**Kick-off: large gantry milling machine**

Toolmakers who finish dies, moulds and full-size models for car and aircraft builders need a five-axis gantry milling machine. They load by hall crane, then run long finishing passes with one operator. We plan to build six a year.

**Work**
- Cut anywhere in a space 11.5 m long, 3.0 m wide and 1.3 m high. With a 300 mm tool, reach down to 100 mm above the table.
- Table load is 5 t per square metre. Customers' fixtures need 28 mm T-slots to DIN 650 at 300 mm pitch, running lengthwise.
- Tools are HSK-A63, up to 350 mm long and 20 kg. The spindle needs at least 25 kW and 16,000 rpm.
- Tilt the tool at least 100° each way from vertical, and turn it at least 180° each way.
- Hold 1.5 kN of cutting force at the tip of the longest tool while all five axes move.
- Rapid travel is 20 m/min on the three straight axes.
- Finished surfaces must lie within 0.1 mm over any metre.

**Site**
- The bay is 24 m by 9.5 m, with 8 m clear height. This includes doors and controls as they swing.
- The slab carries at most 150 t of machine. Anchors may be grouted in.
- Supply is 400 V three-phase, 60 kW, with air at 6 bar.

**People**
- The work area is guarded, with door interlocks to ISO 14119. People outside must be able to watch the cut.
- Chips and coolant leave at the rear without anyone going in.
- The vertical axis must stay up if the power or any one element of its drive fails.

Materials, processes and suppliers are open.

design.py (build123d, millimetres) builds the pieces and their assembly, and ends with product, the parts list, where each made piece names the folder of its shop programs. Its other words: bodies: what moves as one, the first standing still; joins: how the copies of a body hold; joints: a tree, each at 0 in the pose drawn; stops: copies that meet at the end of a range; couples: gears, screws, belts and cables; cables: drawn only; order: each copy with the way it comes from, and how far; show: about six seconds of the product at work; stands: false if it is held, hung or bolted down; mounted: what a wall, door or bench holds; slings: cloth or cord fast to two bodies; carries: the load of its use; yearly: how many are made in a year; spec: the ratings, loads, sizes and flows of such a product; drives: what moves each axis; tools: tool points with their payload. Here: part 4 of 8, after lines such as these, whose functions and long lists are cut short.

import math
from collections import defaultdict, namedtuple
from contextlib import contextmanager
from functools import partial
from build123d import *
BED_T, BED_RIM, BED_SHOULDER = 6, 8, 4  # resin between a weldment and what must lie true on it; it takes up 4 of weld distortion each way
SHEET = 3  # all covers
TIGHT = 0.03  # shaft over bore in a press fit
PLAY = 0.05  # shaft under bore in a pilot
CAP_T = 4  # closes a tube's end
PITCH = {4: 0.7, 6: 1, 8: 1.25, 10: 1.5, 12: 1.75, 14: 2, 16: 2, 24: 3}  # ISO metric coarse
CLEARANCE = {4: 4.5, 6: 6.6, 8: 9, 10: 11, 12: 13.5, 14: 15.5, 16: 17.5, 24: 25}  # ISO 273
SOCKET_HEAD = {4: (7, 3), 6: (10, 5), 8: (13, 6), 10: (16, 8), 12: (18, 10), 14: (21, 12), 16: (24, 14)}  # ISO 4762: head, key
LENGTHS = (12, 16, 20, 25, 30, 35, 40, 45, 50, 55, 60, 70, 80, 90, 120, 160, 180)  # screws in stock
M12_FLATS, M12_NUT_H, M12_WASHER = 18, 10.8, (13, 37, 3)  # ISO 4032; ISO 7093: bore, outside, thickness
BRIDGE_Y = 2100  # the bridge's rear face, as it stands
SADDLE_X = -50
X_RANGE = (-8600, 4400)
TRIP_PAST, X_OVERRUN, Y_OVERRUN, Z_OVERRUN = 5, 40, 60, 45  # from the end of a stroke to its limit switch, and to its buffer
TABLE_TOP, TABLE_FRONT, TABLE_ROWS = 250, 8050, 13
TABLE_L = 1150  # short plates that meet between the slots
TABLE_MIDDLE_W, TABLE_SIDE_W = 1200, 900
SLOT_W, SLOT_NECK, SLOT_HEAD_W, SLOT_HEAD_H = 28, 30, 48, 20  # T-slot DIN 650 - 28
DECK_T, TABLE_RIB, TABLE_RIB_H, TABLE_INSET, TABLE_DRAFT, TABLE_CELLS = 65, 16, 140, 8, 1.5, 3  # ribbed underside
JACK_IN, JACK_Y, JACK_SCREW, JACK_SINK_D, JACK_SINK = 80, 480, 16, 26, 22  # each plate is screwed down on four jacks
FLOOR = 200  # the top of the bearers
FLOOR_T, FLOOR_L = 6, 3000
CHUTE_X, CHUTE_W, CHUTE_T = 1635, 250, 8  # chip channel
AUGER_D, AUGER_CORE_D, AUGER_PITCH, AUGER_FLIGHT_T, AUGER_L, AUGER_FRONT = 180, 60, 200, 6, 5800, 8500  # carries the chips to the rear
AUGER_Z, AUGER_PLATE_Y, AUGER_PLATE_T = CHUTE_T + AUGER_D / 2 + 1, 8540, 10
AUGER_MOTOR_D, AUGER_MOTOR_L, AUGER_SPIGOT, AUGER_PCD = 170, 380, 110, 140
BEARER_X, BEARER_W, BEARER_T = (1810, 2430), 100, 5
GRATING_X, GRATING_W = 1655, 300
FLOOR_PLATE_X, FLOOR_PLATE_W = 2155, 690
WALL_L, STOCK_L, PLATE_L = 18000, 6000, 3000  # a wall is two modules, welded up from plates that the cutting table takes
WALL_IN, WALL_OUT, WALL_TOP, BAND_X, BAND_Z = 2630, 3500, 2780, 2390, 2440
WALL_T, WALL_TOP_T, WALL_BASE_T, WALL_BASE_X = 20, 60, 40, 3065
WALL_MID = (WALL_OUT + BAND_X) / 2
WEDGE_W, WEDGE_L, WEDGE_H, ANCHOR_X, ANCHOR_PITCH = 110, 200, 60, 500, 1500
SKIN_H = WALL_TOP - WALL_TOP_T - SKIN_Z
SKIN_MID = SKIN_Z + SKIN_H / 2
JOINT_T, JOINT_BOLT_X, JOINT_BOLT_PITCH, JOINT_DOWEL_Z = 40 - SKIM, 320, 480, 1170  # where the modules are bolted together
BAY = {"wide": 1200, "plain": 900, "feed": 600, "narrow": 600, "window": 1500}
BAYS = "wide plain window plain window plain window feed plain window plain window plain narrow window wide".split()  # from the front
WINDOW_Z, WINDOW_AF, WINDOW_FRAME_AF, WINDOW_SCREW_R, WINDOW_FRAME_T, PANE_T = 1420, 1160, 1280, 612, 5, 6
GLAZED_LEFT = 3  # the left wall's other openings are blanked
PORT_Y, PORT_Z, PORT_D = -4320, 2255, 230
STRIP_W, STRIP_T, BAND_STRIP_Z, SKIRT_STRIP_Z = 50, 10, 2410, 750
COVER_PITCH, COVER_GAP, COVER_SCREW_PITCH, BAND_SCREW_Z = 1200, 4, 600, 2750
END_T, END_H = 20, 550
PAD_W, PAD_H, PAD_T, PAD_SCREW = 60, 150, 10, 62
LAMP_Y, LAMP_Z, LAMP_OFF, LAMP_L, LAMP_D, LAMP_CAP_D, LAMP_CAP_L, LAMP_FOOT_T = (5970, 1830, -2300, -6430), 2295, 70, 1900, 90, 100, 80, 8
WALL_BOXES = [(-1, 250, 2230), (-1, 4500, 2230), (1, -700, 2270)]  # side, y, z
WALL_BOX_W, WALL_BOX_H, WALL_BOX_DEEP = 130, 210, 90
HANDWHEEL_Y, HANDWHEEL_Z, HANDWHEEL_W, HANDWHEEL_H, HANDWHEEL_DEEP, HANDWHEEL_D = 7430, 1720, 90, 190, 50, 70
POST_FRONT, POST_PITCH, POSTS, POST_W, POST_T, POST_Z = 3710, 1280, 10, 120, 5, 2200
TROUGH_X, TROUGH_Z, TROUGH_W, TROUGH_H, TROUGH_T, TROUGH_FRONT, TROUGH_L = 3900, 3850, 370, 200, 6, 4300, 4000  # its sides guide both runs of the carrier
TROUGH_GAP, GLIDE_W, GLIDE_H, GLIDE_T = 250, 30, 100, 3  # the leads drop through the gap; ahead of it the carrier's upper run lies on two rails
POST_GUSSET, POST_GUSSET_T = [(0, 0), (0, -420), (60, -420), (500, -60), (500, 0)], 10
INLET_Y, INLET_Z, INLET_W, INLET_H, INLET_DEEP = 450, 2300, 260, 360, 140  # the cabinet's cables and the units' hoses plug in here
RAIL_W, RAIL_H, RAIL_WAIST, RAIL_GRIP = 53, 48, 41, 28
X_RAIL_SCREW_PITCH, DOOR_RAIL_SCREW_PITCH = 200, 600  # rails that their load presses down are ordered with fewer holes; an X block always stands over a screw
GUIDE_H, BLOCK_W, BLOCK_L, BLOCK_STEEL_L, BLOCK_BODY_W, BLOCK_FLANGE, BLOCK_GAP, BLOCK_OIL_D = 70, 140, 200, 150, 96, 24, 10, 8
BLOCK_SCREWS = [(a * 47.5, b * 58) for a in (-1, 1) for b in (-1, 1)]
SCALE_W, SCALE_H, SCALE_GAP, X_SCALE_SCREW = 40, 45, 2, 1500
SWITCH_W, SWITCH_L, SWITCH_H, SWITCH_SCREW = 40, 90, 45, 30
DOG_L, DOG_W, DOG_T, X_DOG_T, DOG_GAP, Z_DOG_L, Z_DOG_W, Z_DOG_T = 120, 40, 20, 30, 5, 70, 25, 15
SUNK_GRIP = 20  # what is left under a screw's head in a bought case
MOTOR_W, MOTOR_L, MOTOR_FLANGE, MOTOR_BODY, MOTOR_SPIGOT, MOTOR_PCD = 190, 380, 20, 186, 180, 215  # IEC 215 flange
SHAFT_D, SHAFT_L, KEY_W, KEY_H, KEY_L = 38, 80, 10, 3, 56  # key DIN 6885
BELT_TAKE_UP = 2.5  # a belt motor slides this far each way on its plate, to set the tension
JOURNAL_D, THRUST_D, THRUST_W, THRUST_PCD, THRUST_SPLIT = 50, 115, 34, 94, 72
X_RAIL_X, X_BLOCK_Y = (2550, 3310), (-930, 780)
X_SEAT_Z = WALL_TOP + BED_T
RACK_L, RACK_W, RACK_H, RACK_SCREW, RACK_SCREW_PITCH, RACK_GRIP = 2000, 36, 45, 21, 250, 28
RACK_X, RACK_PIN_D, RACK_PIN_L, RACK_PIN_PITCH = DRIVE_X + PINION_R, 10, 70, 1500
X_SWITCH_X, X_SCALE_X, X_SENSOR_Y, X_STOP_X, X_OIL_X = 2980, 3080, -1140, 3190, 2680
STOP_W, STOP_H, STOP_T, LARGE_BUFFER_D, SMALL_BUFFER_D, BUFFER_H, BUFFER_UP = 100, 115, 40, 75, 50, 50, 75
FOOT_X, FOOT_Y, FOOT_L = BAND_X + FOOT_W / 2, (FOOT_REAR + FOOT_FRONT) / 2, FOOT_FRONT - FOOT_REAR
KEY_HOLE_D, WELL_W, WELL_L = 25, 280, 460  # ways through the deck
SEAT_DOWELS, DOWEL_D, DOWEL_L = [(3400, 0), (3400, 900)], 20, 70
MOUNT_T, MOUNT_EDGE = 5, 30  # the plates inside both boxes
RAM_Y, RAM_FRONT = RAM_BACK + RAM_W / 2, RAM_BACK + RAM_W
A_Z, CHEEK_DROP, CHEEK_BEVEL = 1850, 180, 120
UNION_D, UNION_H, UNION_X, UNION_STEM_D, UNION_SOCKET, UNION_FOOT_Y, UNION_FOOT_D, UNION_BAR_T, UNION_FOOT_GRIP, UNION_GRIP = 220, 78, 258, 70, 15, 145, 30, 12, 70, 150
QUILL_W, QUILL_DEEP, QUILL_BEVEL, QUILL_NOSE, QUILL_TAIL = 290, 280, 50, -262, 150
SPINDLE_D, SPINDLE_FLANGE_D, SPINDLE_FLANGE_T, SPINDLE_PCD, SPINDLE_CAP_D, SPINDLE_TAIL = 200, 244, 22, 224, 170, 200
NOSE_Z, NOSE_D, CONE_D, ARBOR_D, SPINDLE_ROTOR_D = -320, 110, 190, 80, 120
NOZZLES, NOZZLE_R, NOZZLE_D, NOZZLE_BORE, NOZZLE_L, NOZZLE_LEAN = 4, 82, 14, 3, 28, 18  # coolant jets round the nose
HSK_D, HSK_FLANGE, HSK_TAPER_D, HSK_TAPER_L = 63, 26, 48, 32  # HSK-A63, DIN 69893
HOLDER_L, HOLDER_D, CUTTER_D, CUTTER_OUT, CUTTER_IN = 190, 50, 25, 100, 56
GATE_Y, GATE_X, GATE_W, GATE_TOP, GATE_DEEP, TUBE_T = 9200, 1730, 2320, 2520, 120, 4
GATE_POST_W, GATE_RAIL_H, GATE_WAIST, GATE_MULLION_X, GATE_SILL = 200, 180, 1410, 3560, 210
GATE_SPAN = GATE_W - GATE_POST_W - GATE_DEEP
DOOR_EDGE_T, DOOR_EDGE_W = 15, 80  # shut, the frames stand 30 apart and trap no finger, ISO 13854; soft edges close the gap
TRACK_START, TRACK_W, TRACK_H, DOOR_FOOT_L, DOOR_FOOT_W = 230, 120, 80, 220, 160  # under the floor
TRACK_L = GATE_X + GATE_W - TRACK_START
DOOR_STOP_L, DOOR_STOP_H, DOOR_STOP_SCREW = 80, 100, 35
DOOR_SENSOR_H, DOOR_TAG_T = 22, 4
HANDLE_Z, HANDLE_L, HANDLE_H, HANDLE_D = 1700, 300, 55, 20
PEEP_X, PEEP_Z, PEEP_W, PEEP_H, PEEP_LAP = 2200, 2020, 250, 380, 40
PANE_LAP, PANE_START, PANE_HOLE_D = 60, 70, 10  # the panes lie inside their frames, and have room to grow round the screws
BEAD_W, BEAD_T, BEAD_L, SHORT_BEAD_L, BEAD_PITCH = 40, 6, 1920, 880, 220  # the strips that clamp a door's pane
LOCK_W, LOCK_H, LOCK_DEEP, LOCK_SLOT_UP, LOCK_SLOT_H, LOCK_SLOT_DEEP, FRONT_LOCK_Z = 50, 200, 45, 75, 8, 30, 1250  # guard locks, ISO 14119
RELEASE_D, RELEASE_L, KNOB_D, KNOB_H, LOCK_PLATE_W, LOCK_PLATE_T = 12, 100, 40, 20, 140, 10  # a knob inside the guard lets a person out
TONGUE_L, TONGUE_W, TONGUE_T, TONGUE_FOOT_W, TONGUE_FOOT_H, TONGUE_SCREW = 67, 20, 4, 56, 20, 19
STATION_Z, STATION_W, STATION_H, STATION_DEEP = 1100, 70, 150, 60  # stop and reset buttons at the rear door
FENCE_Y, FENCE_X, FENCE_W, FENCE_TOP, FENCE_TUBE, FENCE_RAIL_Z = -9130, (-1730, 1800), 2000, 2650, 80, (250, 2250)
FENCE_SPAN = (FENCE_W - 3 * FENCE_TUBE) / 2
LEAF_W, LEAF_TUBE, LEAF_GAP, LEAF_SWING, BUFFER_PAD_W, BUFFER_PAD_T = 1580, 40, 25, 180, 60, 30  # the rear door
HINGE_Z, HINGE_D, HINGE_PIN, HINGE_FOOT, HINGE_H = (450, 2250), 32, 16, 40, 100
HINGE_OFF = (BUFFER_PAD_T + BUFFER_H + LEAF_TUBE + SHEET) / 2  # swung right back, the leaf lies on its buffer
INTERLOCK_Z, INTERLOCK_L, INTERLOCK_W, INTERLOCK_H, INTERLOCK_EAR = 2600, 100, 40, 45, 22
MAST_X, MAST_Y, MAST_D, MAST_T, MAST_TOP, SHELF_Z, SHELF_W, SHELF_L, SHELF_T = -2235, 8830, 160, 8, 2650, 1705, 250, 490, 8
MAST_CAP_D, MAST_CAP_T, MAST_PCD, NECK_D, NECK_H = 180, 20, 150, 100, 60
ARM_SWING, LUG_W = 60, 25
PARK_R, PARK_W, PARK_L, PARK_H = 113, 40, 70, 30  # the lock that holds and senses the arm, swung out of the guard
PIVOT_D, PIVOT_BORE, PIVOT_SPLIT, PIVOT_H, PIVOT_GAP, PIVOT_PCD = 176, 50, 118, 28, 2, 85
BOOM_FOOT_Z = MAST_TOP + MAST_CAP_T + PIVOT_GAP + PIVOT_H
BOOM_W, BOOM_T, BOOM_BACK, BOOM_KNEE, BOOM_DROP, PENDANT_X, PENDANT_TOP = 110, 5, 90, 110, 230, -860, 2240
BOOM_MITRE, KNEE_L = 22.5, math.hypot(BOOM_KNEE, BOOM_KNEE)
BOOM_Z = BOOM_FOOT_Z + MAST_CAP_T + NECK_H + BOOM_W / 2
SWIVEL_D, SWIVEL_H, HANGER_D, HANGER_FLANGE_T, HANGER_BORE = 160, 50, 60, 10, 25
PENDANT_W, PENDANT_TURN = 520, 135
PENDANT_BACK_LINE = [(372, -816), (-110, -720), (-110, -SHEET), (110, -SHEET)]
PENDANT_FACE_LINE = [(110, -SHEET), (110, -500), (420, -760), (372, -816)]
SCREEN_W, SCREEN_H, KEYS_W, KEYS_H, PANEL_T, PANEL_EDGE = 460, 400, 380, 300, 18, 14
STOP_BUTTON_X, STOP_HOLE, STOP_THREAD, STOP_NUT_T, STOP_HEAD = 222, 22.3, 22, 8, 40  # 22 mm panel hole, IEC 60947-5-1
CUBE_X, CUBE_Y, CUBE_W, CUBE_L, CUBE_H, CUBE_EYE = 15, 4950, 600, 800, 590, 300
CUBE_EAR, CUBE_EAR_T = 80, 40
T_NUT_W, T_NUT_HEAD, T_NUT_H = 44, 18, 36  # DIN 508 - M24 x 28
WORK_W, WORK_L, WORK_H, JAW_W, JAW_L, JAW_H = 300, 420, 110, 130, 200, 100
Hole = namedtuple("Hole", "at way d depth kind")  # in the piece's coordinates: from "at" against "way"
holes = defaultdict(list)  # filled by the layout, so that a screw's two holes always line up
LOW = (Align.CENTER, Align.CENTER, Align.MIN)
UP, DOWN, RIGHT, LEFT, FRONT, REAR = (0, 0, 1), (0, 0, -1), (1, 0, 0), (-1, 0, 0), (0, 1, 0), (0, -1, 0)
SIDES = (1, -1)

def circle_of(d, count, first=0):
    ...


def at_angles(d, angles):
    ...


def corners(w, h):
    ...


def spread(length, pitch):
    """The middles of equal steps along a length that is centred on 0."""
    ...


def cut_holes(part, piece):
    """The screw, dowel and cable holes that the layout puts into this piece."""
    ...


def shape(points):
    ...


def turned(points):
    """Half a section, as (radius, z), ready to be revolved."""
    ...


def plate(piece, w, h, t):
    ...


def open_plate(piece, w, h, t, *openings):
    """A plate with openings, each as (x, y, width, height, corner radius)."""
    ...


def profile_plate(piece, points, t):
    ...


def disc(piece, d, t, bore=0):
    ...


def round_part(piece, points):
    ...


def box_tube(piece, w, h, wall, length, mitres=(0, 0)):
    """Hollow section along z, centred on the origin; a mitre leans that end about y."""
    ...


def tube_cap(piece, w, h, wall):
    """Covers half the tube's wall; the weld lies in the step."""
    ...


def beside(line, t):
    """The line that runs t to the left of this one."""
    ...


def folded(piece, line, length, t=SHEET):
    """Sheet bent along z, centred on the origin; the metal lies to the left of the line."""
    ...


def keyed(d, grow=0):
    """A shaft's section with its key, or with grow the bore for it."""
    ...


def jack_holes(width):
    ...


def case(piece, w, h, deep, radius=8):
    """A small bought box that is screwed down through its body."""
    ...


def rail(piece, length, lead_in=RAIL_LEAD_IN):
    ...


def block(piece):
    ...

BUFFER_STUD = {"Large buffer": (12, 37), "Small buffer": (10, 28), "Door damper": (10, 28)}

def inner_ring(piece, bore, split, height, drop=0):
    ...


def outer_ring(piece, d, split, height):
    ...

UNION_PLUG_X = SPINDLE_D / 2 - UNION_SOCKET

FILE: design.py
def spindle_shaft(grow):
    arbor, drum = ARBOR_D / 2 + grow, SPINDLE_ROTOR_D / 2 + grow
    return [(arbor, QUILL_NOSE / 2 - grow), (drum, QUILL_NOSE / 2 - grow), (drum, QUILL_TAIL / 2 + grow), (arbor, QUILL_TAIL / 2 + grow), (arbor, QUILL_TAIL + grow), (0, QUILL_TAIL + grow)]

def make_motor_spindle_case():
    """The tilt axis is its origin; bearings, drawbar, cooling jacket and coolant ways are inside. All leads enter by a sunk socket on that axis."""
    r, under, nose = (SPINDLE_D - PLAY) / 2, QUILL_NOSE - SPINDLE_FLANGE_T, NOSE_Z + 4
    outside = [(0, SPINDLE_TAIL), (SPINDLE_CAP_D / 2 - 10, SPINDLE_TAIL), (SPINDLE_CAP_D / 2, SPINDLE_TAIL - 10), (SPINDLE_CAP_D / 2, QUILL_TAIL + 4), (r - 2, QUILL_TAIL + 4), (r, QUILL_TAIL), (r, QUILL_NOSE),
               (SPINDLE_FLANGE_D / 2, QUILL_NOSE), (SPINDLE_FLANGE_D / 2, under), (CONE_D / 2, under), (NOSE_D / 2, nose), (ARBOR_D / 2 + 2 * PLAY, nose)]
    jets = [Rot(0, 0, 45 + 360 * k / NOZZLES) * Pos(NOZZLE_R, 0, under + NOZZLE_BORE) * Rot(0, 180 + NOZZLE_LEAN, 0) for k in range(NOZZLES)]
    with BuildPart() as spindle:
        revolve(turned(outside + spindle_shaft(2 * PLAY)), Axis.Z)
        extrude(Plane.YZ.offset(UNION_PLUG_X) * keyed(UNION_STEM_D + 4 * PLAY, 4 * PLAY), amount=UNION_SOCKET, mode=Mode.SUBTRACT)
        with Locations(*jets):
            Cylinder(NOZZLE_D / 2, NOZZLE_L, align=LOW)
            Cylinder(NOZZLE_BORE / 2, NOZZLE_L, align=LOW, mode=Mode.SUBTRACT)
        cut_holes(spindle, "Motor spindle case")
    return spindle.part


def make_motor_spindle_shaft():
    socket = [(0, NOSE_Z + HSK_TAPER_L + 1), (HSK_TAPER_D / 2 - HSK_TAPER_L / 20, NOSE_Z + HSK_TAPER_L + 1), (HSK_TAPER_D / 2 - HSK_TAPER_L / 20, NOSE_Z + HSK_TAPER_L), (HSK_TAPER_D / 2, NOSE_Z), (ARBOR_D / 2, NOSE_Z)]
    return round_part("Motor spindle shaft", socket + spindle_shaft(0))


def make_tool_holder():
    """The face that meets the spindle nose is z = 0."""
    taper, groove = (HSK_TAPER_D + TIGHT) / 2, 0.7 * HSK_FLANGE
    return round_part("Tool holder", [(0, HSK_TAPER_L), (taper - HSK_TAPER_L / 20, HSK_TAPER_L), (taper, 0), (HSK_D / 2, 0), (HSK_D / 2, 4 - groove), (HSK_D / 2 - 4, -groove), (HSK_D / 2, -4 - groove), (HSK_D / 2, -HSK_FLANGE),
                                      (HOLDER_D / 2 + 4, -HSK_FLANGE), (HOLDER_D / 2 - 3, -HOLDER_L), (CUTTER_D / 2, -HOLDER_L), (CUTTER_D / 2, CUTTER_IN - HOLDER_L), (0, CUTTER_IN - HOLDER_L)])


def make_ball_end_mill():
    r = (CUTTER_D + TIGHT) / 2
    with BuildPart() as mill:
        with Locations((0, 0, r)):
            Sphere(r)
            Cylinder(r, CUTTER_OUT + CUTTER_IN - r, align=LOW)
        with BuildSketch():
            with PolarLocations(r, 2, start_angle=90):
                Circle(0.6 * r)
        extrude(amount=CUTTER_OUT / 2, mode=Mode.SUBTRACT)
    return mill.part


# ================================================================ guards and pendant
GATE_POST_H = GATE_TOP - GATE_RAIL_H
GATE_SHEET_H = GATE_TOP - GATE_SILL


PANEL_SPAN = GATE_W - 2 * FENCE_TUBE
LEAF_H = FENCE_TOP - GATE_SILL


def make_front_panel_post():
    return box_tube("Front panel post", FENCE_TUBE, FENCE_TUBE, TUBE_T, GATE_TOP)


def make_front_panel_lock_post():
    return box_tube("Front panel lock post", FENCE_TUBE, FENCE_TUBE, TUBE_T, GATE_TOP)


def make_front_panel_rail():
    return box_tube("Front panel rail", FENCE_TUBE, FENCE_TUBE, TUBE_T, PANEL_SPAN)


def make_door_track():
    return plate("Door track", TRACK_L + 2 * (BUFFER_H + DOOR_STOP_L + MOUNT_EDGE), TRACK_W, TRACK_H)


def make_door_rail():
    return rail("Door rail", TRACK_L)


def make_door_block():
    return block("Door block")


def make_door_foot():
    return plate("Door foot", DOOR_FOOT_L, DOOR_FOOT_W, GATE_SILL - TRACK_H - GUIDE_H)


def make_door_stop():
    return plate("Door stop", DOOR_STOP_L, TRACK_W, DOOR_STOP_H)


def make_door_sensor():
    return case("Door sensor", SWITCH_L, SWITCH_W, DOOR_SENSOR_H, 4)


def make_door_tag():
    return case("Door tag", SWITCH_L / 2, SWITCH_W / 2, DOOR_TAG_T, 4)


def make_door_handle():
    with BuildPart() as handle:
        with GridLocations(0, HANDLE_L - 2 * HANDLE_D, 1, 2):
            Cylinder(0.4 * HANDLE_D, HANDLE_H, align=LOW)
        with Locations((0, 0, HANDLE_H)):
            Cylinder(HANDLE_D / 2, HANDLE_L, rotation=(90, 0, 0))
    return handle.part


def make_door_pane():
    return plate("Door pane", GATE_W - PANE_START, GATE_POST_H - GATE_WAIST + 2 * PANE_LAP, PANE_T)


def make_long_pane_strip():
    return plate("Long pane strip", BEAD_L, BEAD_W, BEAD_T)


def make_short_pane_strip():
    return plate("Short pane strip", SHORT_BEAD_L, BEAD_W, BEAD_T)


def make_door_edge():
    """Its back lies on x = 0, and is cut away over the top rail's cap."""
    post = GATE_POST_H - GATE_SILL
    return profile_plate("Door edge", [(0, 0), (DOOR_EDGE_T, 0), (DOOR_EDGE_T, GATE_SHEET_H), (CAP_T, GATE_SHEET_H), (CAP_T, post), (0, post)], DOOR_EDGE_W)


def make_guard_lock():
    """Its back lies on z = 0, where the rod of its escape release leaves it; the sprung bolt inside snaps into the tongue."""
    with BuildPart() as lock:
        add(case("Guard lock", LOCK_W, LOCK_H, LOCK_DEEP, 4))
        with Locations((0, LOCK_SLOT_UP, LOCK_DEEP)):
            Box(LOCK_W, LOCK_SLOT_H, 2 * LOCK_SLOT_DEEP, mode=Mode.SUBTRACT)
        with Locations((0, 0, -RELEASE_L)):
            Cylinder((RELEASE_D + TIGHT) / 2, RELEASE_L, align=LOW)
    return lock.part


def make_escape_knob():
    r, bore = KNOB_D / 2, RELEASE_D / 2
    return round_part("Escape knob", [(bore, 0), (r, 0), (r, KNOB_H - 4), (r - 8, KNOB_H), (0, KNOB_H), (0, KNOB_H / 2), (bore, KNOB_H / 2)])


def make_lock_tongue():
    with BuildPart() as tongue:
        Box(TONGUE_FOOT_W, TONGUE_FOOT_H, TONGUE_T, align=LOW)
        Box(TONGUE_W, TONGUE_T, TONGUE_L, align=LOW)
        with Locations((0, 0, TONGUE_L - TONGUE_W / 2)):
            Cylinder(TONGUE_W / 4, TONGUE_T, rotation=(90, 0, 0), mode=Mode.SUBTRACT)
        cut_holes(tongue, "Lock tongue")
    return tongue.part


def make_lock_plate():
    return plate("Lock plate", LOCK_PLATE_W, LOCK_H, LOCK_PLATE_T)


def make_stop_station():
    with BuildPart() as station:
        add(case("Stop station", STATION_W, STATION_H, STATION_DEEP))
        for y, d in ((STATION_H / 6, STOP_HEAD), (-STATION_H / 5, STOP_THREAD)):
            with Locations((0, y, STATION_DEEP)):
                Cylinder(d / 2, d / 2, align=LOW)
    return station.part


def make_front_guard_post():
    return box_tube("Front guard post", GATE_POST_W, GATE_DEEP, TUBE_T, GATE_POST_H - GATE_SILL)


def make_front_guard_short_post():
    return box_tube("Front guard short post", GATE_DEEP, GATE_DEEP, TUBE_T, GATE_WAIST - GATE_SILL)


def make_front_guard_mullion():
    return box_tube("Front guard mullion", GATE_RAIL_H, GATE_DEEP, TUBE_T, GATE_POST_H - GATE_WAIST)


def make_front_guard_top_rail():
    return box_tube("Front guard top rail", GATE_DEEP, GATE_RAIL_H, TUBE_T, GATE_W)


def make_front_guard_rail():
    return box_tube("Front guard rail", GATE_DEEP, GATE_DEEP, TUBE_T, GATE_SPAN)


def make_front_guard_waist_rail():
    return box_tube("Front guard waist rail", GATE_DEEP, GATE_DEEP, TUBE_T, GATE_SPAN)


def make_front_guard_post_cap():
    return tube_cap("Front guard post cap", GATE_DEEP, GATE_DEEP, TUBE_T)


def make_front_guard_rail_cap():
    return tube_cap("Front guard rail cap", GATE_DEEP, GATE_RAIL_H, TUBE_T)


def make_front_guard_apron():
    return plate("Front guard apron", GATE_W, GATE_WAIST - GATE_SILL, SHEET)


def make_front_guard_sheet():
    return plate("Front guard sheet", GATE_W / 2, GATE_SHEET_H, SHEET)


def make_front_guard_window_sheet():
    with BuildPart() as sheet:
        with BuildSketch():
            Rectangle(GATE_W / 2, GATE_SHEET_H)
            with Locations((PEEP_X - GATE_X - GATE_W / 4, PEEP_Z - GATE_SILL - GATE_SHEET_H / 2)):
                RectangleRounded(PEEP_W, PEEP_H, 10, mode=Mode.SUBTRACT)
        extrude(amount=SHEET)
        cut_holes(sheet, "Front guard window sheet")
    return sheet.part


def make_front_guard_pane():
    return plate("Front guard pane", PEEP_W + 2 * PEEP_LAP, PEEP_H + 2 * PEEP_LAP, PANE_T)


def make_front_guard_pane_frame():
    return open_plate("Front guard pane frame", PEEP_W + 2 * PEEP_LAP, PEEP_H + 2 * PEEP_LAP, WINDOW_FRAME_T, (0, 0, PEEP_W, PEEP_H, 10))


def make_rear_guard_post():
    return box_tube("Rear guard post", FENCE_TUBE, FENCE_TUBE, TUBE_T, FENCE_TOP)


def make_rear_guard_switch_post():
    return box_tube("Rear guard switch post", FENCE_TUBE, FENCE_TUBE, TUBE_T, FENCE_TOP)


def make_rear_guard_rail():
    return box_tube("Rear guard rail", FENCE_TUBE, FENCE_TUBE, TUBE_T, FENCE_SPAN)


def make_guard_post_cap():
    return tube_cap("Guard post cap", FENCE_TUBE, FENCE_TUBE, TUBE_T)


def make_rear_guard_sheet():
    return plate("Rear guard sheet", FENCE_W / 2, FENCE_TOP - GATE_SILL, SHEET)


def make_rear_door_stile():
    return box_tube("Rear door stile", LEAF_TUBE, LEAF_TUBE, TUBE_T, LEAF_H)


def make_rear_door_rail():
    return box_tube("Rear door rail", LEAF_TUBE, LEAF_TUBE, TUBE_T, LEAF_W - 2 * LEAF_TUBE)


def make_rear_door_lock_rail():
    return box_tube("Rear door lock rail", LEAF_TUBE, LEAF_TUBE, TUBE_T, LEAF_W - 2 * LEAF_TUBE)


def make_rear_door_sheet():
    return plate("Rear door sheet", LEAF_W, LEAF_H / 2, SHEET)


def make_buffer_pad():
    return plate("Buffer pad", BUFFER_PAD_W, BUFFER_PAD_W, BUFFER_PAD_T)


def make_hinge_pin_half():
    """The pin is its z axis, and its foot reaches the fence along +y."""
    with BuildPart() as half:
        with BuildSketch():
            Circle(HINGE_D / 2)
            Rectangle(HINGE_D, HINGE_OFF, align=(Align.CENTER, Align.MIN))
        extrude(amount=HINGE_FOOT)
        Cylinder(HINGE_PIN / 2 - PLAY, HINGE_H, align=LOW)
    return half.part


def make_hinge_eye_half():
    reach, face = LEAF_GAP + LEAF_TUBE, HINGE_OFF - LEAF_TUBE - SHEET
    with BuildPart() as half:
        with BuildSketch(Plane.XY.offset(HINGE_FOOT)):
            Circle(HINGE_D / 2)
            Rectangle(reach, face, align=(Align.MAX, Align.MIN))
            Circle(HINGE_PIN / 2, mode=Mode.SUBTRACT)
        extrude(amount=HINGE_H - HINGE_FOOT)
    return half.part


def make_door_interlock():
    with BuildPart() as switch:
        Box(INTERLOCK_W, INTERLOCK_H + 2 * INTERLOCK_EAR, LAMP_FOOT_T, align=LOW)
        Box(INTERLOCK_W, INTERLOCK_H, 0.7 * INTERLOCK_L, align=LOW)
        hook = [(0.3, 0.7), (0.3, 0.9), (0, 1), (-0.45, 1), (-0.1, 0.88), (-0.1, 0.7)]
        extrude(Plane.YZ * shape([(y * INTERLOCK_H, z * INTERLOCK_L) for y, z in hook]), amount=INTERLOCK_W / 4, both=True)
        cut_holes(switch, "Door interlock")
    return switch.part


def make_pendant_shelf():
    return box_tube("Pendant shelf", SHELF_W, SHELF_W, SHELF_T, SHELF_L)


def make_pendant_shelf_cap():
    return tube_cap("Pendant shelf cap", SHELF_W, SHELF_W, SHELF_T)


def make_pendant_mast():
    return disc("Pendant mast", MAST_D, MAST_TOP - SHELF_Z - SHELF_W / 2, MAST_D - 2 * MAST_T)


PARK = Rot(0, 0, ARM_SWING) * Pos(PARK_R, (LUG_W + PARK_L) / 2) * Rot(0, 0, 90)


def make_park_lock():
    return case("Park lock", PARK_L, PARK_W, PARK_H, 4)


def make_pendant_mast_cap():
    """The boom's lug swings in the notch of its rim, from the doorway outward only; an ear carries the park lock."""
    r = MAST_CAP_D / 2 + LUG_W
    with BuildPart() as cap:
        with BuildSketch():
            Circle(r)
            add(shape([(0, 0), *at_angles(4 * r, (0, ARM_SWING))]), mode=Mode.SUBTRACT)
            with Locations(PARK):
                Rectangle(PARK_L, 2 * PARK_W)
            for angle in (0, ARM_SWING):
                Rectangle(2 * r, LUG_W, rotation=angle, align=(Align.MIN, Align.CENTER), mode=Mode.SUBTRACT)
            Circle(PIVOT_D / 2)
            Circle(HANGER_D / 2, mode=Mode.SUBTRACT)
        extrude(amount=MAST_CAP_T, dir=UP)
        cut_holes(cap, "Pendant mast cap")
    return cap.part


def make_arm_swivel_inner_ring():
    return inner_ring("Arm swivel inner ring", PIVOT_BORE, PIVOT_SPLIT, PIVOT_H, PIVOT_GAP)


def make_arm_swivel_outer_ring():
    return outer_ring("Arm swivel outer ring", PIVOT_D, PIVOT_SPLIT, PIVOT_H)


LUG_L = BOOM_FOOT_Z + MAST_CAP_T - MAST_TOP


def make_boom_lug():
    return plate("Boom lug", LUG_L, LUG_W, LUG_W)


BOOM_FOOT = [(HANGER_D / 2, 0), (MAST_CAP_D / 2, 0), (MAST_CAP_D / 2, MAST_CAP_T), (NECK_D / 2, MAST_CAP_T), (NECK_D / 2, MAST_CAP_T + NECK_H), (HANGER_D / 2, MAST_CAP_T + NECK_H)]
BOOM_L = PENDANT_X - BOOM_KNEE - MAST_X + BOOM_BACK
HANGER_L = BOOM_Z - BOOM_KNEE - BOOM_DROP - PENDANT_TOP


def make_boom_foot():
    return round_part("Boom foot", BOOM_FOOT)


def make_boom():
    return box_tube("Boom", BOOM_W, BOOM_W, BOOM_T, BOOM_L, (0, -BOOM_MITRE))


def make_boom_cap():
    return tube_cap("Boom cap", BOOM_W, BOOM_W, BOOM_T)


def make_boom_knee():
    return box_tube("Boom knee", BOOM_W, BOOM_W, BOOM_T, KNEE_L, (BOOM_MITRE, -BOOM_MITRE))


def make_boom_drop():
    return box_tube("Boom drop", BOOM_W, BOOM_W, BOOM_T, BOOM_DROP, (BOOM_MITRE, 0))


def make_hanger_collar():
    return disc("Hanger collar", SWIVEL_D, SWIVEL_H, HANGER_BORE)


def make_hanger_tube():
    return disc("Hanger tube", HANGER_D, HANGER_L - SWIVEL_H - HANGER_FLANGE_T, HANGER_D - 2 * BOOM_T)


def make_hanger_flange():
    return disc("Hanger flange", SWIVEL_D, HANGER_FLANGE_T, HANGER_BORE)


def make_pendant_back():
    return folded("Pendant back", PENDANT_BACK_LINE, PENDANT_W)


def make_pendant_face():
    return folded("Pendant face", PENDANT_FACE_LINE, PENDANT_W)


def make_pendant_side():
    return profile_plate("Pendant side", beside(PENDANT_BACK_LINE, SHEET)[:-1] + [(PENDANT_FACE_LINE[0][0] + SHEET, 0)] + beside(PENDANT_FACE_LINE, SHEET)[1:], SHEET)


def make_operator_screen():
    with BuildPart() as screen:
        add(case("Operator screen", SCREEN_W, SCREEN_H, PANEL_T))
        with Locations((0, PANEL_EDGE, PANEL_T)):
            Box(SCREEN_W - 6 * PANEL_EDGE, SCREEN_H - 8 * PANEL_EDGE, 4, mode=Mode.SUBTRACT)
    return screen.part


def make_operator_keyboard():
    with BuildPart() as keyboard:
        add(case("Operator keyboard", KEYS_W, KEYS_H, PANEL_T))
        with Locations((0, 0, PANEL_T)):
            with GridLocations(KEYS_W / 10, KEYS_H / 7, 8, 5):
                Box(KEYS_W / 14, KEYS_H / 11, 4, align=LOW)
    return keyboard.part


def make_emergency_stop():
    """The panel's face is z = 0."""
    r, collar = STOP_THREAD / 2, STOP_HOLE / 2 + 4
    return round_part("Emergency stop", [(0, -STOP_HEAD), (r - 1, -STOP_HEAD), (r - 1, -2 * STOP_NUT_T), (r, -2 * STOP_NUT_T), (r, 0), (collar, 0), (collar, STOP_HEAD / 2), (STOP_HEAD / 2, STOP_HEAD / 2), (STOP_HEAD / 2, STOP_HEAD - 8), (collar, STOP_HEAD), (0, STOP_HEAD)])


def make_mode_switch():
    """The panel's face is z = 0."""
    r, collar = STOP_THREAD / 2, STOP_HOLE / 2 + 4
    with BuildPart() as switch:
        revolve(turned([(0, -STOP_HEAD), (r - 1, -STOP_HEAD), (r - 1, -2 * STOP_NUT_T), (r, -2 * STOP_NUT_T), (r, 0), (collar, 0), (collar, STOP_HEAD / 3), (0, STOP_HEAD / 3)]), Axis.Z)
        Box(SHEET, STOP_THREAD, STOP_HEAD, align=LOW)  # its key
    return switch.part


def make_stop_button_nut():
    with BuildPart() as nut:
        with BuildSketch():
            RegularPolygon(STOP_HOLE / 2 + 4, 6, major_radius=False)
            Circle(STOP_THREAD / 2, mode=Mode.SUBTRACT)
        extrude(amount=STOP_NUT_T)
    return nut.part


# ================================================================ the user's fixture and work
def make_riser_cube():
    with BuildPart() as cube:
        Box(CUBE_W, CUBE_L, CUBE_H, align=LOW)
        Box(CUBE_W, CUBE_L + 2 * CUBE_EAR, CUBE_EAR_T, align=LOW)
        with BuildSketch(Plane.XZ):
            with Locations((0, CUBE_H / 2)):
                RectangleRounded(CUBE_EYE, CUBE_EYE, 30)
        extrude(amount=CUBE_L, both=True, mode=Mode.SUBTRACT)
        cut_holes(cube, "Riser cube")
    return cube.part


def make_slot_nut():
    """Its shoulders, which bear under the slot's lips, lie on z = 0."""
    with BuildPart() as nut:
        Box(SLOT_W - 0.5, T_NUT_W, T_NUT_H - T_NUT_HEAD, align=LOW)
        with Locations((0, 0, -T_NUT_HEAD)):
            Box(T_NUT_W, T_NUT_W, T_NUT_HEAD, align=LOW)
        cut_holes(nut, "Slot nut")
    return nut.part


def make_workpiece():
    return plate("Workpiece", WORK_W, WORK_L, WORK_H)


def make_side_clamp():
    with BuildPart() as clamp:
        Box(JAW_W, JAW_L, JAW_H / 2, align=LOW)
        Box(JAW_W, JAW_L / 3, JAW_H, align=LOW)
        Cylinder(JAW_W / 10, 1.4 * JAW_H, align=LOW)
        cut_holes(clamp, "Side clamp")
    return clamp.part


# ================================================================ layout: the book-keeping
Copy = namedtuple("Copy", "name piece place")
places, bodies, fasteners, bushings, drilled = defaultdict(list), defaultdict(list), {}, {}, set()
joins, joints, stops, couples, slings, mounted, order, cables = [], [], [], [], [], [], [], []
work = {"body": "frame", "steps": order}


def at(origin, x=RIGHT, z=UP):
    return Plane(origin, x_dir=x, z_dir=z).location


def point(place, *local):
    return (place * Pos(*local)).position


def heading(place, local=UP):
    return point(place, *local) - place.position


def plain(vector):
    return [round(value, 4) + 0.0 for value in vector]


def names(copies):
    return [copy.name for copy in copies]


def way_in(way, travel, aside=()):
    """One straight move, or with aside several, from the place outward."""
    return {"path": [plain(move) for move in (Vector(way) * travel, *aside)]} if aside else {"from": plain(way), "travel": travel}


@contextmanager
def on(body):
    """What is put inside moves with this body."""
    before, work["body"] = work["body"], body
    yield
    work["body"] = before


@contextmanager
def group(name, way=UP, travel=1000, aside=()):
    """What is fitted inside is built aside, and then goes in as one."""
    before, steps = work["steps"], []
    work["steps"] = steps
    yield
    work["steps"] = before
    before += [{"group": name, "steps": steps}, {"put": ["@" + name], **way_in(way, travel, aside)}]


def put(piece, place, body=None):
    places[piece].append(place)
    copy = Copy(f"{piece}-{len(places[piece])}", piece, place)
    bodies[body or work["body"]].append(copy.name)
    return copy


def fit(copies, way=UP, travel=300, aside=()):
    work["steps"].append({"put": names(copies), **way_in(way, travel, aside)})
    return copies


def fit_row(copies, way=UP, travel=300):
    """Neighbours touch, so every second one goes in first."""
    for half in (copies[::2], copies[1::2]):
        fit(half, way, travel)
    return copies


def join(copy, others, how="weld"):
    joins.extend([copy.name, other.name, how] for other in others)


def lay(piece, place, *onto, way=None, travel=300, how="weld"):
    """One copy, laid on from the side of its own +z unless another way is named, and joined to what it lies on."""
    copy = put(piece, place)
    fit([copy], way or heading(place), travel)
    join(copy, onto, how)
    return copy


def cap_tube(piece, tube, length, ends=(1,)):
    return [lay(piece, tube.place * Rot(90 * (1 - end), 0, 0) * Pos(0, 0, length / 2), tube, travel=50) for end in ends]


def bushed(sheet, *path):
    """The step at which this sheet gets its grommets; the cables that pass it fill the step."""
    work["steps"].append({"put": [], "path": [plain(move) for move in path]})
    bushings[sheet.name] = work["body"], work["steps"][-1]


def anchored(copies):
    mounted.extend(names(copies))
    return copies


def drill(copy, where, way, d, depth, kind="plain"):
    back = copy.place.inverse()
    spot, out = tuple(plain(point(back, *where))), tuple(plain(heading(back, way)))
    key = copy.piece, spot, out, d, round(depth, 2), kind
    if key not in drilled:
        drilled.add(key)
        holes[copy.piece].append(Hole(Vector(spot), Vector(out), *key[3:]))


def screws(d, face, spots, stack, into, room=None, sunk=0, kind="Socket screw", aside=(), reach=1.4, hole_d=None, sink_d=None):
    """Screws through a stack of (copy, thickness) that stands on the face, into tapped holes under it.

    They go about reach diameters deep; room is all that the tapped piece leaves for the thread; into may be a function of the screw's place;
    aside holds the further moves of screws that can't come straight; hole_d and sink_d are for a bought part's own holes.
    Socket screws are of grade 12.9, and all screws go in with medium thread lock.
    """
    grip, way = sum(thickness for _, thickness in stack), heading(face)
    length = min((n for n in LENGTHS if 0 < n - grip <= (room or 2 * d)), key=lambda n: abs(n - grip - reach * d))
    piece = f"{kind} M{d}x{length}"
    fasteners[piece] = (kind, d, length)
    for x, y in spots:
        seat = point(face, x, y, 0)
        drill(into(seat) if callable(into) else into, seat, way, d, length - grip + 2 * PITCH[d], "tapped")
        for copy, thickness in stack:
            seat += way * thickness
            if copy:
                drill(copy, seat, way, hole_d or CLEARANCE[d], thickness)
        if sunk and stack[-1][0]:
            drill(stack[-1][0], seat + way * sunk, way, sink_d or SOCKET_HEAD[d][0] + 1.5, sunk)
    fit([put(piece, face * Pos(x, y, grip)) for x, y in spots], way, length + sunk + 1, aside)


def dowels(d, length, face, spots, upper, lower, bed=None):
    """Pins through two reamed plates, each given as (copy, thickness), and a bed between them; pressed into the lower, whose top is the face."""
    piece, way, top = f"Dowel {d}x{length}", heading(face), upper[1] + BED_T * bool(bed)
    fasteners[piece] = ("Dowel", d, length)
    for x, y in spots:
        if upper[0]:  # a slotted piece is not reamed
            drill(upper[0], point(face, x, y, top), way, d, upper[1], "reamed")
        drill(lower[0], point(face, x, y, 0), way, d, lower[1], "reamed")
        if bed:
            drill(bed, point(face, x, y, BED_T), way, d, BED_T)
    for pin in fit([put(piece, face * Pos(x, y, top - length)) for x, y in spots], way, length + 1):
        join(pin, [lower[0]], "press")


def screw_down(part, d, spots, grip, into, height=0, bed=None, **more):
    """Screws along the part's own z, and through its bed; a part of that height has them sunk."""
    under = [(bed, BED_T)] if bed else []
    screws(d, part.place * Pos(0, 0, -BED_T * len(under)), spots, [*under, (part, grip)], into, sunk=max(height - grip, 0), **more)


def pour(piece, place, *onto):
    """Steel-filled epoxy is cast between a stress-relieved weldment and a waxed master that has been set true by laser and level."""
    bed = put(f"{piece} resin bed", place)
    work["steps"].append({"put": [bed.name], "in_place": "poured"})
    join(bed, onto, "glue")
    return bed


def block_bed(place, onto, datum):
    """For the block at this place; the blocks of one rail of each pair lie against a shoulder."""
    bed = pour("Datum block" if datum else "Block", place * at((0, 0, GUIDE_H), RIGHT, DOWN), onto)
    drill(bed, bed.place.position, heading(bed.place), BLOCK_OIL_D, BED_T)
    return bed


def lay_scale(piece, place, length, pitch, onto):
    """The place is the scale's underside, which stands off the weldment on its pads."""
    spots = along(length, pitch)
    for x, y in spots:
        pad = pour("Scale pad", place * Pos(x, y, 0), onto)
        drill(pad, pad.place.position, heading(place), CLEARANCE[6], BED_T)
    scale = lay(piece, place)
    screws(6, place * Pos(0, 0, -BED_T), spots, [(None, BED_T), (scale, SUNK_GRIP - BED_T)], onto, sunk=SCALE_H - SUNK_GRIP + BED_T)


def buttons(sheet, face, spots, into, room=None, **more):
    screws(6, face, spots, [(sheet, SHEET)], into, room, kind="Button screw", **more)


def along(length, pitch, y=0):
    return [(x, y) for x in spread(length, pitch)]


def pair(x=0, y=0):
    return [(x, y), (-x, -y)]


def nearest(copies):
    by_spot = {tuple(copy.place.position): copy for copy in copies}
    return lambda where: by_spot[min(by_spot, key=partial(math.dist, tuple(where)))]


def hinge(name, parent, place, swing=None):
    joints.append({"name": name, "type": "hinge", "on": parent, "moves": name, "at": plain(place.position), "axis": plain(heading(place))})
    if swing:
        joints[-1]["range"] = [-swing, swing]


def slide(name, parent, body, place, axis, span):
    joints.append({"name": name, "type": "slide", "on": parent, "moves": body, "at": plain(place.position), "axis": list(axis), "range": list(span)})


def by_hand(ends, **more):
    """The last joint is moved by hand, on a level, so it stays where it is left; ends holds the two copies that meet at each end of its range."""
    joint = joints[-1]
    joint.update(more)
    stops.extend({"joint": joint["name"], "at": end, "between": names(copies)} for end, copies in zip(joint["range"], ends))


def follow(follower, drive, ratio, first, second):
    couples.append({"follows": follower, "drive": drive, "ratio": ratio, "between": names([first, second]), "unit": True})

Motor = namedtuple("Motor", "case rotor pulley")
MOTOR_SCREWS = circle_of(MOTOR_PCD, 4, 45)


def servomotor(name, place):
    hinge(name, work["body"], place)
    return fit([put("Servomotor case", place), put("Servomotor rotor", place, name)], heading(place))


def belt_motor(name, place, seat, t):
    """A feed motor with its pulley, bolted through wide holes in its plate, so that it can be drawn back to tension the belt."""
    with group(name, heading(place), 200):
        case, rotor = servomotor(name, place)
        with on(name):
            wheel = lay("Small pulley", place * Pos(0, 0, -SHAFT_L), rotor, way=-heading(place), how="press")
    way, washer = heading(place), M12_WASHER[2]
    length = min(n for n in LENGTHS if n > MOTOR_FLANGE + t + washer + M12_NUT_H + PITCH[12])
    piece = f"Socket screw M12x{length}"
    fasteners[piece] = ("Socket screw", 12, length)
    for x, y in MOTOR_SCREWS:
        drill(seat, point(place, x, y, 0), way, 12 + 2 * BELT_TAKE_UP, t)
    fit([put(piece, place * Pos(x, y, MOTOR_FLANGE)) for x, y in MOTOR_SCREWS], way, length + 1)
    for part, z in (("Motor washer", -t - washer), ("Motor nut", -t - washer - M12_NUT_H)):
        fit([put(part, place * Pos(x, y, z)) for x, y in MOTOR_SCREWS], -way, 2 * M12_NUT_H + washer)
    return Motor(case, rotor, wheel)


def drive_belt(piece, place, name, motor, driven, wheel):
    band = put(piece, place)
    work["steps"].append({"put": [band.name], "in_place": "wound"})  # an endless belt, slipped on while the motor is slid in
    couples.append({"follows": name, "drive": driven, "between": names([motor.pulley, wheel]), "belt": band.name})


def screw_bearing(place, housing, shaft, travel=300):
    """A double-row axial bearing, screwed into its seat and locked on the ball screw's journal."""
    outer, _ = fit([put("Screw bearing outer ring", place), put("Screw bearing inner ring", place, shaft)], heading(place), travel)
    screw_down(outer, 8, circle_of(THRUST_PCD, 6, 30), THRUST_W, housing)
    with on(shaft):
        lay("Screw locknut", place * Pos(0, 0, THRUST_W), travel=travel)


def sensor(piece, place, height, pitch, into):
    unit = lay(piece, place)
    screw_down(unit, 6, pair(pitch), min(SUNK_GRIP, height - 7), into, height)
    return unit


BRIDGE = Pos(0, BRIDGE_Y, 0)
SADDLE = BRIDGE * Pos(SADDLE_X, 0, 0)
HEAD = SADDLE * Pos(0, RAM_Y, 0)
TILT = HEAD * Pos(0, 0, A_Z)
HAND = {1: "Right", -1: "Left"}
kept = {}  # the copies that later units are fixed to, or that cables reach


# ================================================================ layout: table, floor and walls
def lay_table():
    """The jacks are grouted in and levelled, and the finish-milled plates screwed down on them."""
    rows = [TABLE_FRONT - (k + 0.5) * TABLE_L for k in range(TABLE_ROWS)]
    for side in (0, *SIDES):
        piece, width = ("Table side plate", TABLE_SIDE_W) if side else ("Table middle plate", TABLE_MIDDLE_W)
        beds = [at((side * (TABLE_MIDDLE_W + TABLE_SIDE_W) / 2, y, 0), (side or 1, 0, 0)) for y in rows]
        jacks = anchored(fit([put("Table jack", bed * Pos(x, y, 0)) for bed in beds for x, y in jack_holes(width)]))
        kept["table", side] = fit_row([put(piece, bed) for bed in beds])
        for bed in beds:
            screws(JACK_SCREW, bed * Pos(0, 0, TABLE_TOP - DECK_T), jack_holes(width), [(None, DECK_T - JACK_SINK)], nearest(jacks), sunk=JACK_SINK)


def lay_auger(side, chute):
    """Chips and coolant fall through the gratings; the auger pushes them out of the channel's rear end, where the user's filter unit stands."""
    name = f"{HAND[side].lower()} auger"
    seat = lay("Auger plate", at((side * CHUTE_X, AUGER_PLATE_Y, AUGER_Z), LEFT, FRONT), chute, way=UP)
    place = seat.place * Pos(0, 0, AUGER_PLATE_T)
    hinge(name, "frame", place)
    motor, output = kept["auger", side] = fit([put("Auger motor case", place), put("Auger motor output", place, name)], FRONT, 2 * AUGER_MOTOR_L)
    screws(10, place * Rot(180, 0, 0), circle_of(AUGER_PCD, 4, 45), [(seat, AUGER_PLATE_T)], motor, aside=[(0, -2 * SHAFT_L, 0), (0, 0, 2 * FLOOR)])
    with on(name), group(name, REAR, SHAFT_L + 1, [(0, 0, 2 * FLOOR)]):
        lengths = fit_row([put("Chip auger", at((side * CHUTE_X, AUGER_FRONT - k * AUGER_L, AUGER_Z), LEFT, REAR)) for k in range(3)])
        join(lengths[1], lengths[::2])
    join(lengths[0], [output], "press")


def lay_floor(side):
    lengths = spread(WALL_L, STOCK_L)
    chutes = anchored(fit_row([put("Chip channel", at((side * CHUTE_X, y, 0), RIGHT, REAR)) for y in lengths]))
    lay_auger(side, chutes[-1])
    inner, outer = (anchored(fit_row([put("Floor bearer", at((side * x, y, FLOOR / 2), RIGHT, REAR)) for y in lengths])) for x in BEARER_X)
    for piece, x, under in (("Floor grating", GRATING_X, (chutes, inner)), ("Floor plate", FLOOR_PLATE_X, (inner, outer))):
        for plank in fit_row([put(piece, Pos(side * x, y, FLOOR)) for y in spread(WALL_L, FLOOR_L)]):
            join(plank, [nearest(line)(plank.place.position) for line in under], "rests")


def wall_face(side, y, z, x=WALL_IN):
    """A frame whose z looks into the work area and whose y is up."""
    return at((side * x, y, z), (0, -side, 0), (-side, 0, 0))


def wall_section(side, y, z, x=WALL_IN):
    """A frame whose x looks outward and whose y is up."""
    return at((side * x, y, z), (side, 0, 0), (0, -side, 0))


BAY_EDGES = [WALL_L / 2 - sum(BAY[bay] for bay in BAYS[:k]) for k in range(len(BAYS) + 1)]
BAY_MIDDLES = [(a + b) / 2 for a, b in zip(BAY_EDGES, BAY_EDGES[1:])]
WINDOW_BAYS = [k for k, bay in enumerate(BAYS) if bay == "window"]
Wall = namedtuple("Wall", "bases tops strips stops gussets inner outer ends flanges pads")


def bay_at(y):
    return sum(edge > y for edge in BAY_EDGES) - 1


def weld_module(side, end, wall):
    """The front (1) or rear (-1) half of a wall: base, ribs, two skins and the top plate that carries the rails."""
    inward, middle = (-side, 0, 0), side * (WALL_IN + WALL_OUT) / 2
    plates = [y for y in spread(WALL_L, PLATE_L) if y * end > 0]
    bays = [k for k, y in enumerate(BAY_MIDDLES) if y * end > 0]
    bases = fit_row([put("Wall base plate", Pos(side * WALL_BASE_X, y, WEDGE_H)) for y in plates])
    far, near = (bays[0], bays[-1] + 1)[::end]
    ribs = {k + edge: put("Wall rib", at((middle, BAY_EDGES[k + edge] + WALL_T / 2, SKIN_MID), RIGHT, REAR)) for k in bays if k in WINDOW_BAYS for edge in (0, 1)}
    ribs |= {k: put(piece, at((middle, end * y, SKIN_MID), (end, 0, 0), (0, -end, 0))) for k, piece, y in ((far, "Wall end rib", WALL_L / 2), (near, "Wall joint plate", JOINT_T))}
    for rib in fit(list(ribs.values())):
        join(rib, [nearest(bases)(rib.place.position)])
    skins = []
    for x, window, way in ((WALL_IN + WALL_T, "window", inward), (WALL_OUT, "open", (side, 0, 0))):
        skins.append(fit_row([put(f"Wall {window if k in WINDOW_BAYS else BAYS[k]} plate", wall_face(side, BAY_MIDDLES[k], SKIN_MID, x)) for k in bays], way))
    tops = fit_row([put("Wall top plate", at((side * WALL_MID, y, WALL_TOP - WALL_TOP_T), (side, 0, 0))) for y in plates])
    for row in (bases, tops, *skins):
        for first, second in zip(row, row[1:]):
            join(first, [second])
    for row, by_bay in zip(skins, (wall.inner, wall.outer)):
        by_bay.update(zip(bays, row))
        for k, skin in zip(bays, row):
            join(skin, [nearest(bases)(skin.place.position), nearest(tops)(skin.place.position), *(ribs[n] for n in (k, k + 1) if n in ribs)])
    for z in (BAND_STRIP_Z, SKIRT_STRIP_Z):
        for strip in fit_row([put("Wall strip", wall_face(side, y, z)) for y in plates], inward):
            join(strip, [wall.inner[bay_at(strip.place.position.Y + y)] for y, _ in pair(PLATE_L / 3)])
            wall.strips.append(strip)
    place = at((side * FOOT_X, end * WALL_L / 2, BAND_Z + END_H / 2), (-end, 0, 0), (0, end, 0))
    wall.ends[end], wall.flanges[end] = lay("Wall end plate", place, nearest(tops)(place.position), ribs[far]), ribs[near]
    wall.bases.extend(bases)
    wall.tops.extend(tops)


def weld_fittings(side, end, wall):
    """Pads, stop, dog and posts go on before the module is stress-relieved."""
    pads = [(y + s * LAMP_L / 2, LAMP_Z) for y in LAMP_Y for s in SIDES] + [(y, z) for s, y, z in [*WALL_BOXES, (-1, HANDWHEEL_Y, HANDWHEEL_Z)] if s == side]
    wall.pads.update({y: lay("Wall pad", wall_face(side, y, z), wall.inner[bay_at(y)]) for y, z in pads if y * end > 0})
    top_at, travel = nearest(wall.tops), X_RANGE[end > 0]
    y = BRIDGE_Y + FOOT_Y + travel + end * (FOOT_L / 2 + X_OVERRUN + BUFFER_H + STOP_T)
    place = at((side * X_STOP_X, y, WALL_TOP + STOP_H / 2), (end, 0, 0), (0, -end, 0))
    wall.stops.append(lay("End stop", place, top_at(place.position), way=UP))
    place = at((side * X_SWITCH_X, BRIDGE_Y + X_SENSOR_Y + travel + end * (TRIP_PAST + DOG_L / 2), WALL_TOP), FRONT)
    lay("Trip dog", place, top_at(place.position))
    if end > 0:
        wall.pads[INLET_Y] = lay("Wall pad", at((side * WALL_OUT, INLET_Y, INLET_Z), (0, side, 0), (side, 0, 0)), wall.outer[bay_at(INLET_Y)])
    else:
        lay("Wall port cover", wall_face(side, PORT_Y, PORT_Z), wall.inner[bay_at(PORT_Y)])
    if side > 0:
        return
    for y in (POST_FRONT - k * POST_PITCH for k in range(POSTS)):
        if y * end > 0:
            post = lay("Trough post", Pos(-WALL_OUT - POST_W / 2, y, (POST_Z + TROUGH_Z) / 2), wall.outer[bay_at(y)], way=LEFT)
            cap_tube("Trough post cap", post, TROUGH_Z - POST_Z)
            wall.gussets.append(lay("Trough gusset", at((-WALL_OUT - POST_W, y - POST_GUSSET_T / 2, TROUGH_Z), LEFT, FRONT), post, way=LEFT))
    if end > 0:
        shelf = kept["shelf"] = lay("Pendant shelf", at((SHELF_L / 2 - WALL_IN, MAST_Y, SHELF_Z), FRONT, RIGHT), wall.inner[0])
        cap_tube("Pendant shelf cap", shelf, SHELF_L)
        mast = lay("Pendant mast", Pos(MAST_X, MAST_Y, SHELF_Z + SHELF_W / 2), shelf)
        kept["mast cap"] = lay("Pendant mast cap", Pos(MAST_X, MAST_Y, MAST_TOP), mast)


def on_pad(piece, pad, height):
    unit = lay(piece, pad.place * Pos(0, 0, PAD_T))
    screw_down(unit, 6, pair(y=PAD_SCREW), LAMP_FOOT_T, pad, height, room=PAD_T - 1, aside=[heading(pad.place) * 400])
    return unit


def weld_trough(wall):
    """The channel that the X carrier lies in, on the posts outside the left wall."""
    middles = [TROUGH_FRONT - (k + 0.5) * TROUGH_L - TROUGH_GAP * (k > 0) for k in range(3)]
    front, kept["trough"], rear = lengths = fit_row([put("Carrier trough", at((-TROUGH_X, y, TROUGH_Z), RIGHT, REAR)) for y in middles])
    join(kept["trough"], [rear])
    for gusset in wall.gussets:
        join(gusset, [nearest(lengths)(gusset.place.position)])
    for s in SIDES:
        lay("Glide rail", at((s * ((TROUGH_W - GLIDE_W) / 2 - TROUGH_T) - TROUGH_X, middles[0] - TROUGH_GAP / 2, TROUGH_Z + TROUGH_T + GLIDE_H / 2), RIGHT, REAR), front, way=UP)


def bolt_modules(wall):
    """From inside the wall, which a fitter enters by the openings in its outer skin."""
    for end in SIDES:
        flange, other = wall.flanges[end], wall.flanges[-end]
        face = flange.place * Pos(0, 0, JOINT_T) * Rot(180, 0, 0)
        screws(24, face, [(JOINT_BOLT_X, z) for z in spread(SKIN_H, JOINT_BOLT_PITCH)], [(flange, JOINT_T)], other, kind="Hexagon bolt")
    dowels(DOWEL_D, DOWEL_L, face, pair(y=JOINT_DOWEL_Z), (flange, JOINT_T), (other, JOINT_T))


def erect_wall(side):
    inward = (-side, 0, 0)
    wedges = anchored(fit([put("Levelling anchor", Pos(side * WALL_BASE_X + s * ANCHOR_X, y, 0)) for s in SIDES for y in spread(WALL_L, ANCHOR_PITCH)]))
    wall = kept["wall", side] = Wall([], [], [], [], [], {}, {}, {}, {}, {})
    for end, half in zip(SIDES, ("front", "rear")):
        with group(f"{HAND[side].lower()} wall {half}", UP, WALL_TOP + END_H):
            weld_module(side, end, wall)
            weld_fittings(side, end, wall)
    bolt_modules(wall)
    for base in sorted(wall.bases, key=lambda copy: copy.place.position.Y):
        screw_down(base, 24, corners(2 * ANCHOR_X, ANCHOR_PITCH), WALL_BASE_T, nearest(wedges), kind="Hexagon bolt")
    buffer_stops(wall.stops)

    covers = spread(WALL_L, COVER_PITCH)
    spots = along(COVER_PITCH, COVER_SCREW_PITCH)
    *bands, last = [put("Band cover", wall_section(side, y, BAND_Z)) for y in covers]
    work["steps"].append({"put": [last.name], "path": [plain(Vector(inward) * 30), [0, 1.5 * COVER_PITCH, 0]]})  # the foremost slides in behind the pendant's mast
    for cover in [last] + fit_row(bands, inward):
        y = cover.place.position.Y
        buttons(cover, wall_face(side, y, BAND_STRIP_Z, WALL_IN - STRIP_T), spots, nearest(wall.strips), STRIP_T - 1, aside=[Vector(inward) * 300])
        buttons(cover, wall_face(side, y, BAND_SCREW_Z, BAND_X), spots, nearest(wall.tops))
    for cover in fit_row([put("Skirt cover", wall_section(side, y, FLOOR)) for y in covers], inward):
        buttons(cover, wall_face(side, cover.place.position.Y, SKIRT_STRIP_Z, WALL_IN - STRIP_T), spots, nearest(wall.strips), STRIP_T - 1)

    for n, k in enumerate(WINDOW_BAYS):
        face = wall_face(side, BAY_MIDDLES[k], WINDOW_Z)
        layers = [("Window grid", SHEET), ("Window pane", PANE_T), ("Window frame", WINDOW_FRAME_T)] if side > 0 or n < GLAZED_LEFT else [("Window blank", SHEET)]
        stack = [(lay(piece, face * Pos(0, 0, sum(t for _, t in layers[:i]))), thickness) for i, (piece, thickness) in enumerate(layers)]
        screws(6, face, circle_of(2 * WINDOW_SCREW_R, 8), stack, wall.inner[k], kind="Button screw")

    for y in LAMP_Y:
        pads = [wall.pads[y + s * LAMP_L / 2] for s in SIDES]
        caps = [put("Lamp cap", pad.place * Pos(0, 0, PAD_T)) for pad in pads]
        fit([put("Lamp tube", wall_section(side, y, LAMP_Z, WALL_IN - PAD_T - LAMP_OFF)), *caps], inward)
        for cap, pad in zip(caps, pads):
            screw_down(cap, 6, pair(y=PAD_SCREW), LAMP_FOOT_T, pad, room=PAD_T - 1)
    for pad in (wall.pads[y] for s, y, _ in WALL_BOXES if s == side):
        on_pad("Lamp junction box", pad, WALL_BOX_DEEP)
    if side < 0:
        on_pad("Handwheel unit", wall.pads[HANDWHEEL_Y], HANDWHEEL_DEEP)
        on_pad("Supply connector box", wall.pads[INLET_Y], INLET_DEEP)
        weld_trough(wall)
    else:
        on_pad("Lamp junction box", wall.pads[INLET_Y], WALL_BOX_DEEP)


def fit_buffer(piece, place, stop):
    d, stud = BUFFER_STUD[piece]
    drill(stop, place.position, heading(place), d, stud + 2 * PITCH[d], "tapped")
    return lay(piece, place, travel=stud + 1)


def buffer_stops(end_stops):
    for stop in end_stops:
        fit_buffer("Large buffer", stop.place * Pos(0, BUFFER_UP - STOP_H / 2, STOP_T), stop)


def lay_x_guides(side):
    top_at, lengths = nearest(kept["wall", side].tops), spread(WALL_L, STOCK_L)
    blocks, racks = kept["x blocks", side], kept["racks", side] = [], []

    def bed_on_wall(piece, place):
        ends = [top_at(point(place, x, 0, 0)) for x, _ in pair(RACK_L / 4)]
        return pour(piece, place, *{top.name: top for top in ends}.values())

    for x in X_RAIL_X:
        for y in lengths:
            if y > 0:  # the blocks slide onto the middle length before the front one is laid
                blocks += fit([put("X block", at((side * x, BRIDGE_Y + ahead, X_SEAT_Z), FRONT), "bridge") for ahead in X_BLOCK_Y], FRONT, STOCK_L / 3)
            bed = bed_on_wall("X rail", at((side * x, y, X_SEAT_Z), FRONT))
            screw_down(lay("X rail", bed.place), 14, along(STOCK_L, X_RAIL_SCREW_PITCH), RAIL_GRIP, top_at, RAIL_H, bed)
    for y in spread(WALL_L, RACK_L):
        place = at((side * RACK_X, y, X_SEAT_Z), (0, side, 0))
        bed, rack = bed_on_wall("Rack", place * Pos(0, -RACK_W / 2, 0)), lay("Rack", place)
        screw_down(rack, 10, along(RACK_L, RACK_SCREW_PITCH, -RACK_SCREW), RACK_GRIP, top_at, RACK_H, bed)
        for spot in ((s * RACK_PIN_PITCH / 2, -RACK_SCREW) for s in SIDES):
            dowels(RACK_PIN_D, RACK_PIN_L, place * Pos(0, 0, -BED_T), [spot], (rack, RACK_H), (top_at(point(place, *spot, 0)), WALL_TOP_T), bed)
        racks.append(rack)
    for y in lengths:
        bed = bed_on_wall("Scale", at((side * X_SCALE_X, y, X_SEAT_Z), FRONT))
        screw_down(lay("X scale", bed.place), 6, along(STOCK_L, X_SCALE_SCREW), SUNK_GRIP - BED_T, top_at, SCALE_H, bed)


# ================================================================ layout: feet and bridge
def key_holes(copy, rider, top, t):
    """A long key reaches an X block's screws through these."""
    for x, y in BLOCK_SCREWS:
        drill(copy, point(rider.place, x, y, top - X_SEAT_Z), UP, KEY_HOLE_D, t)
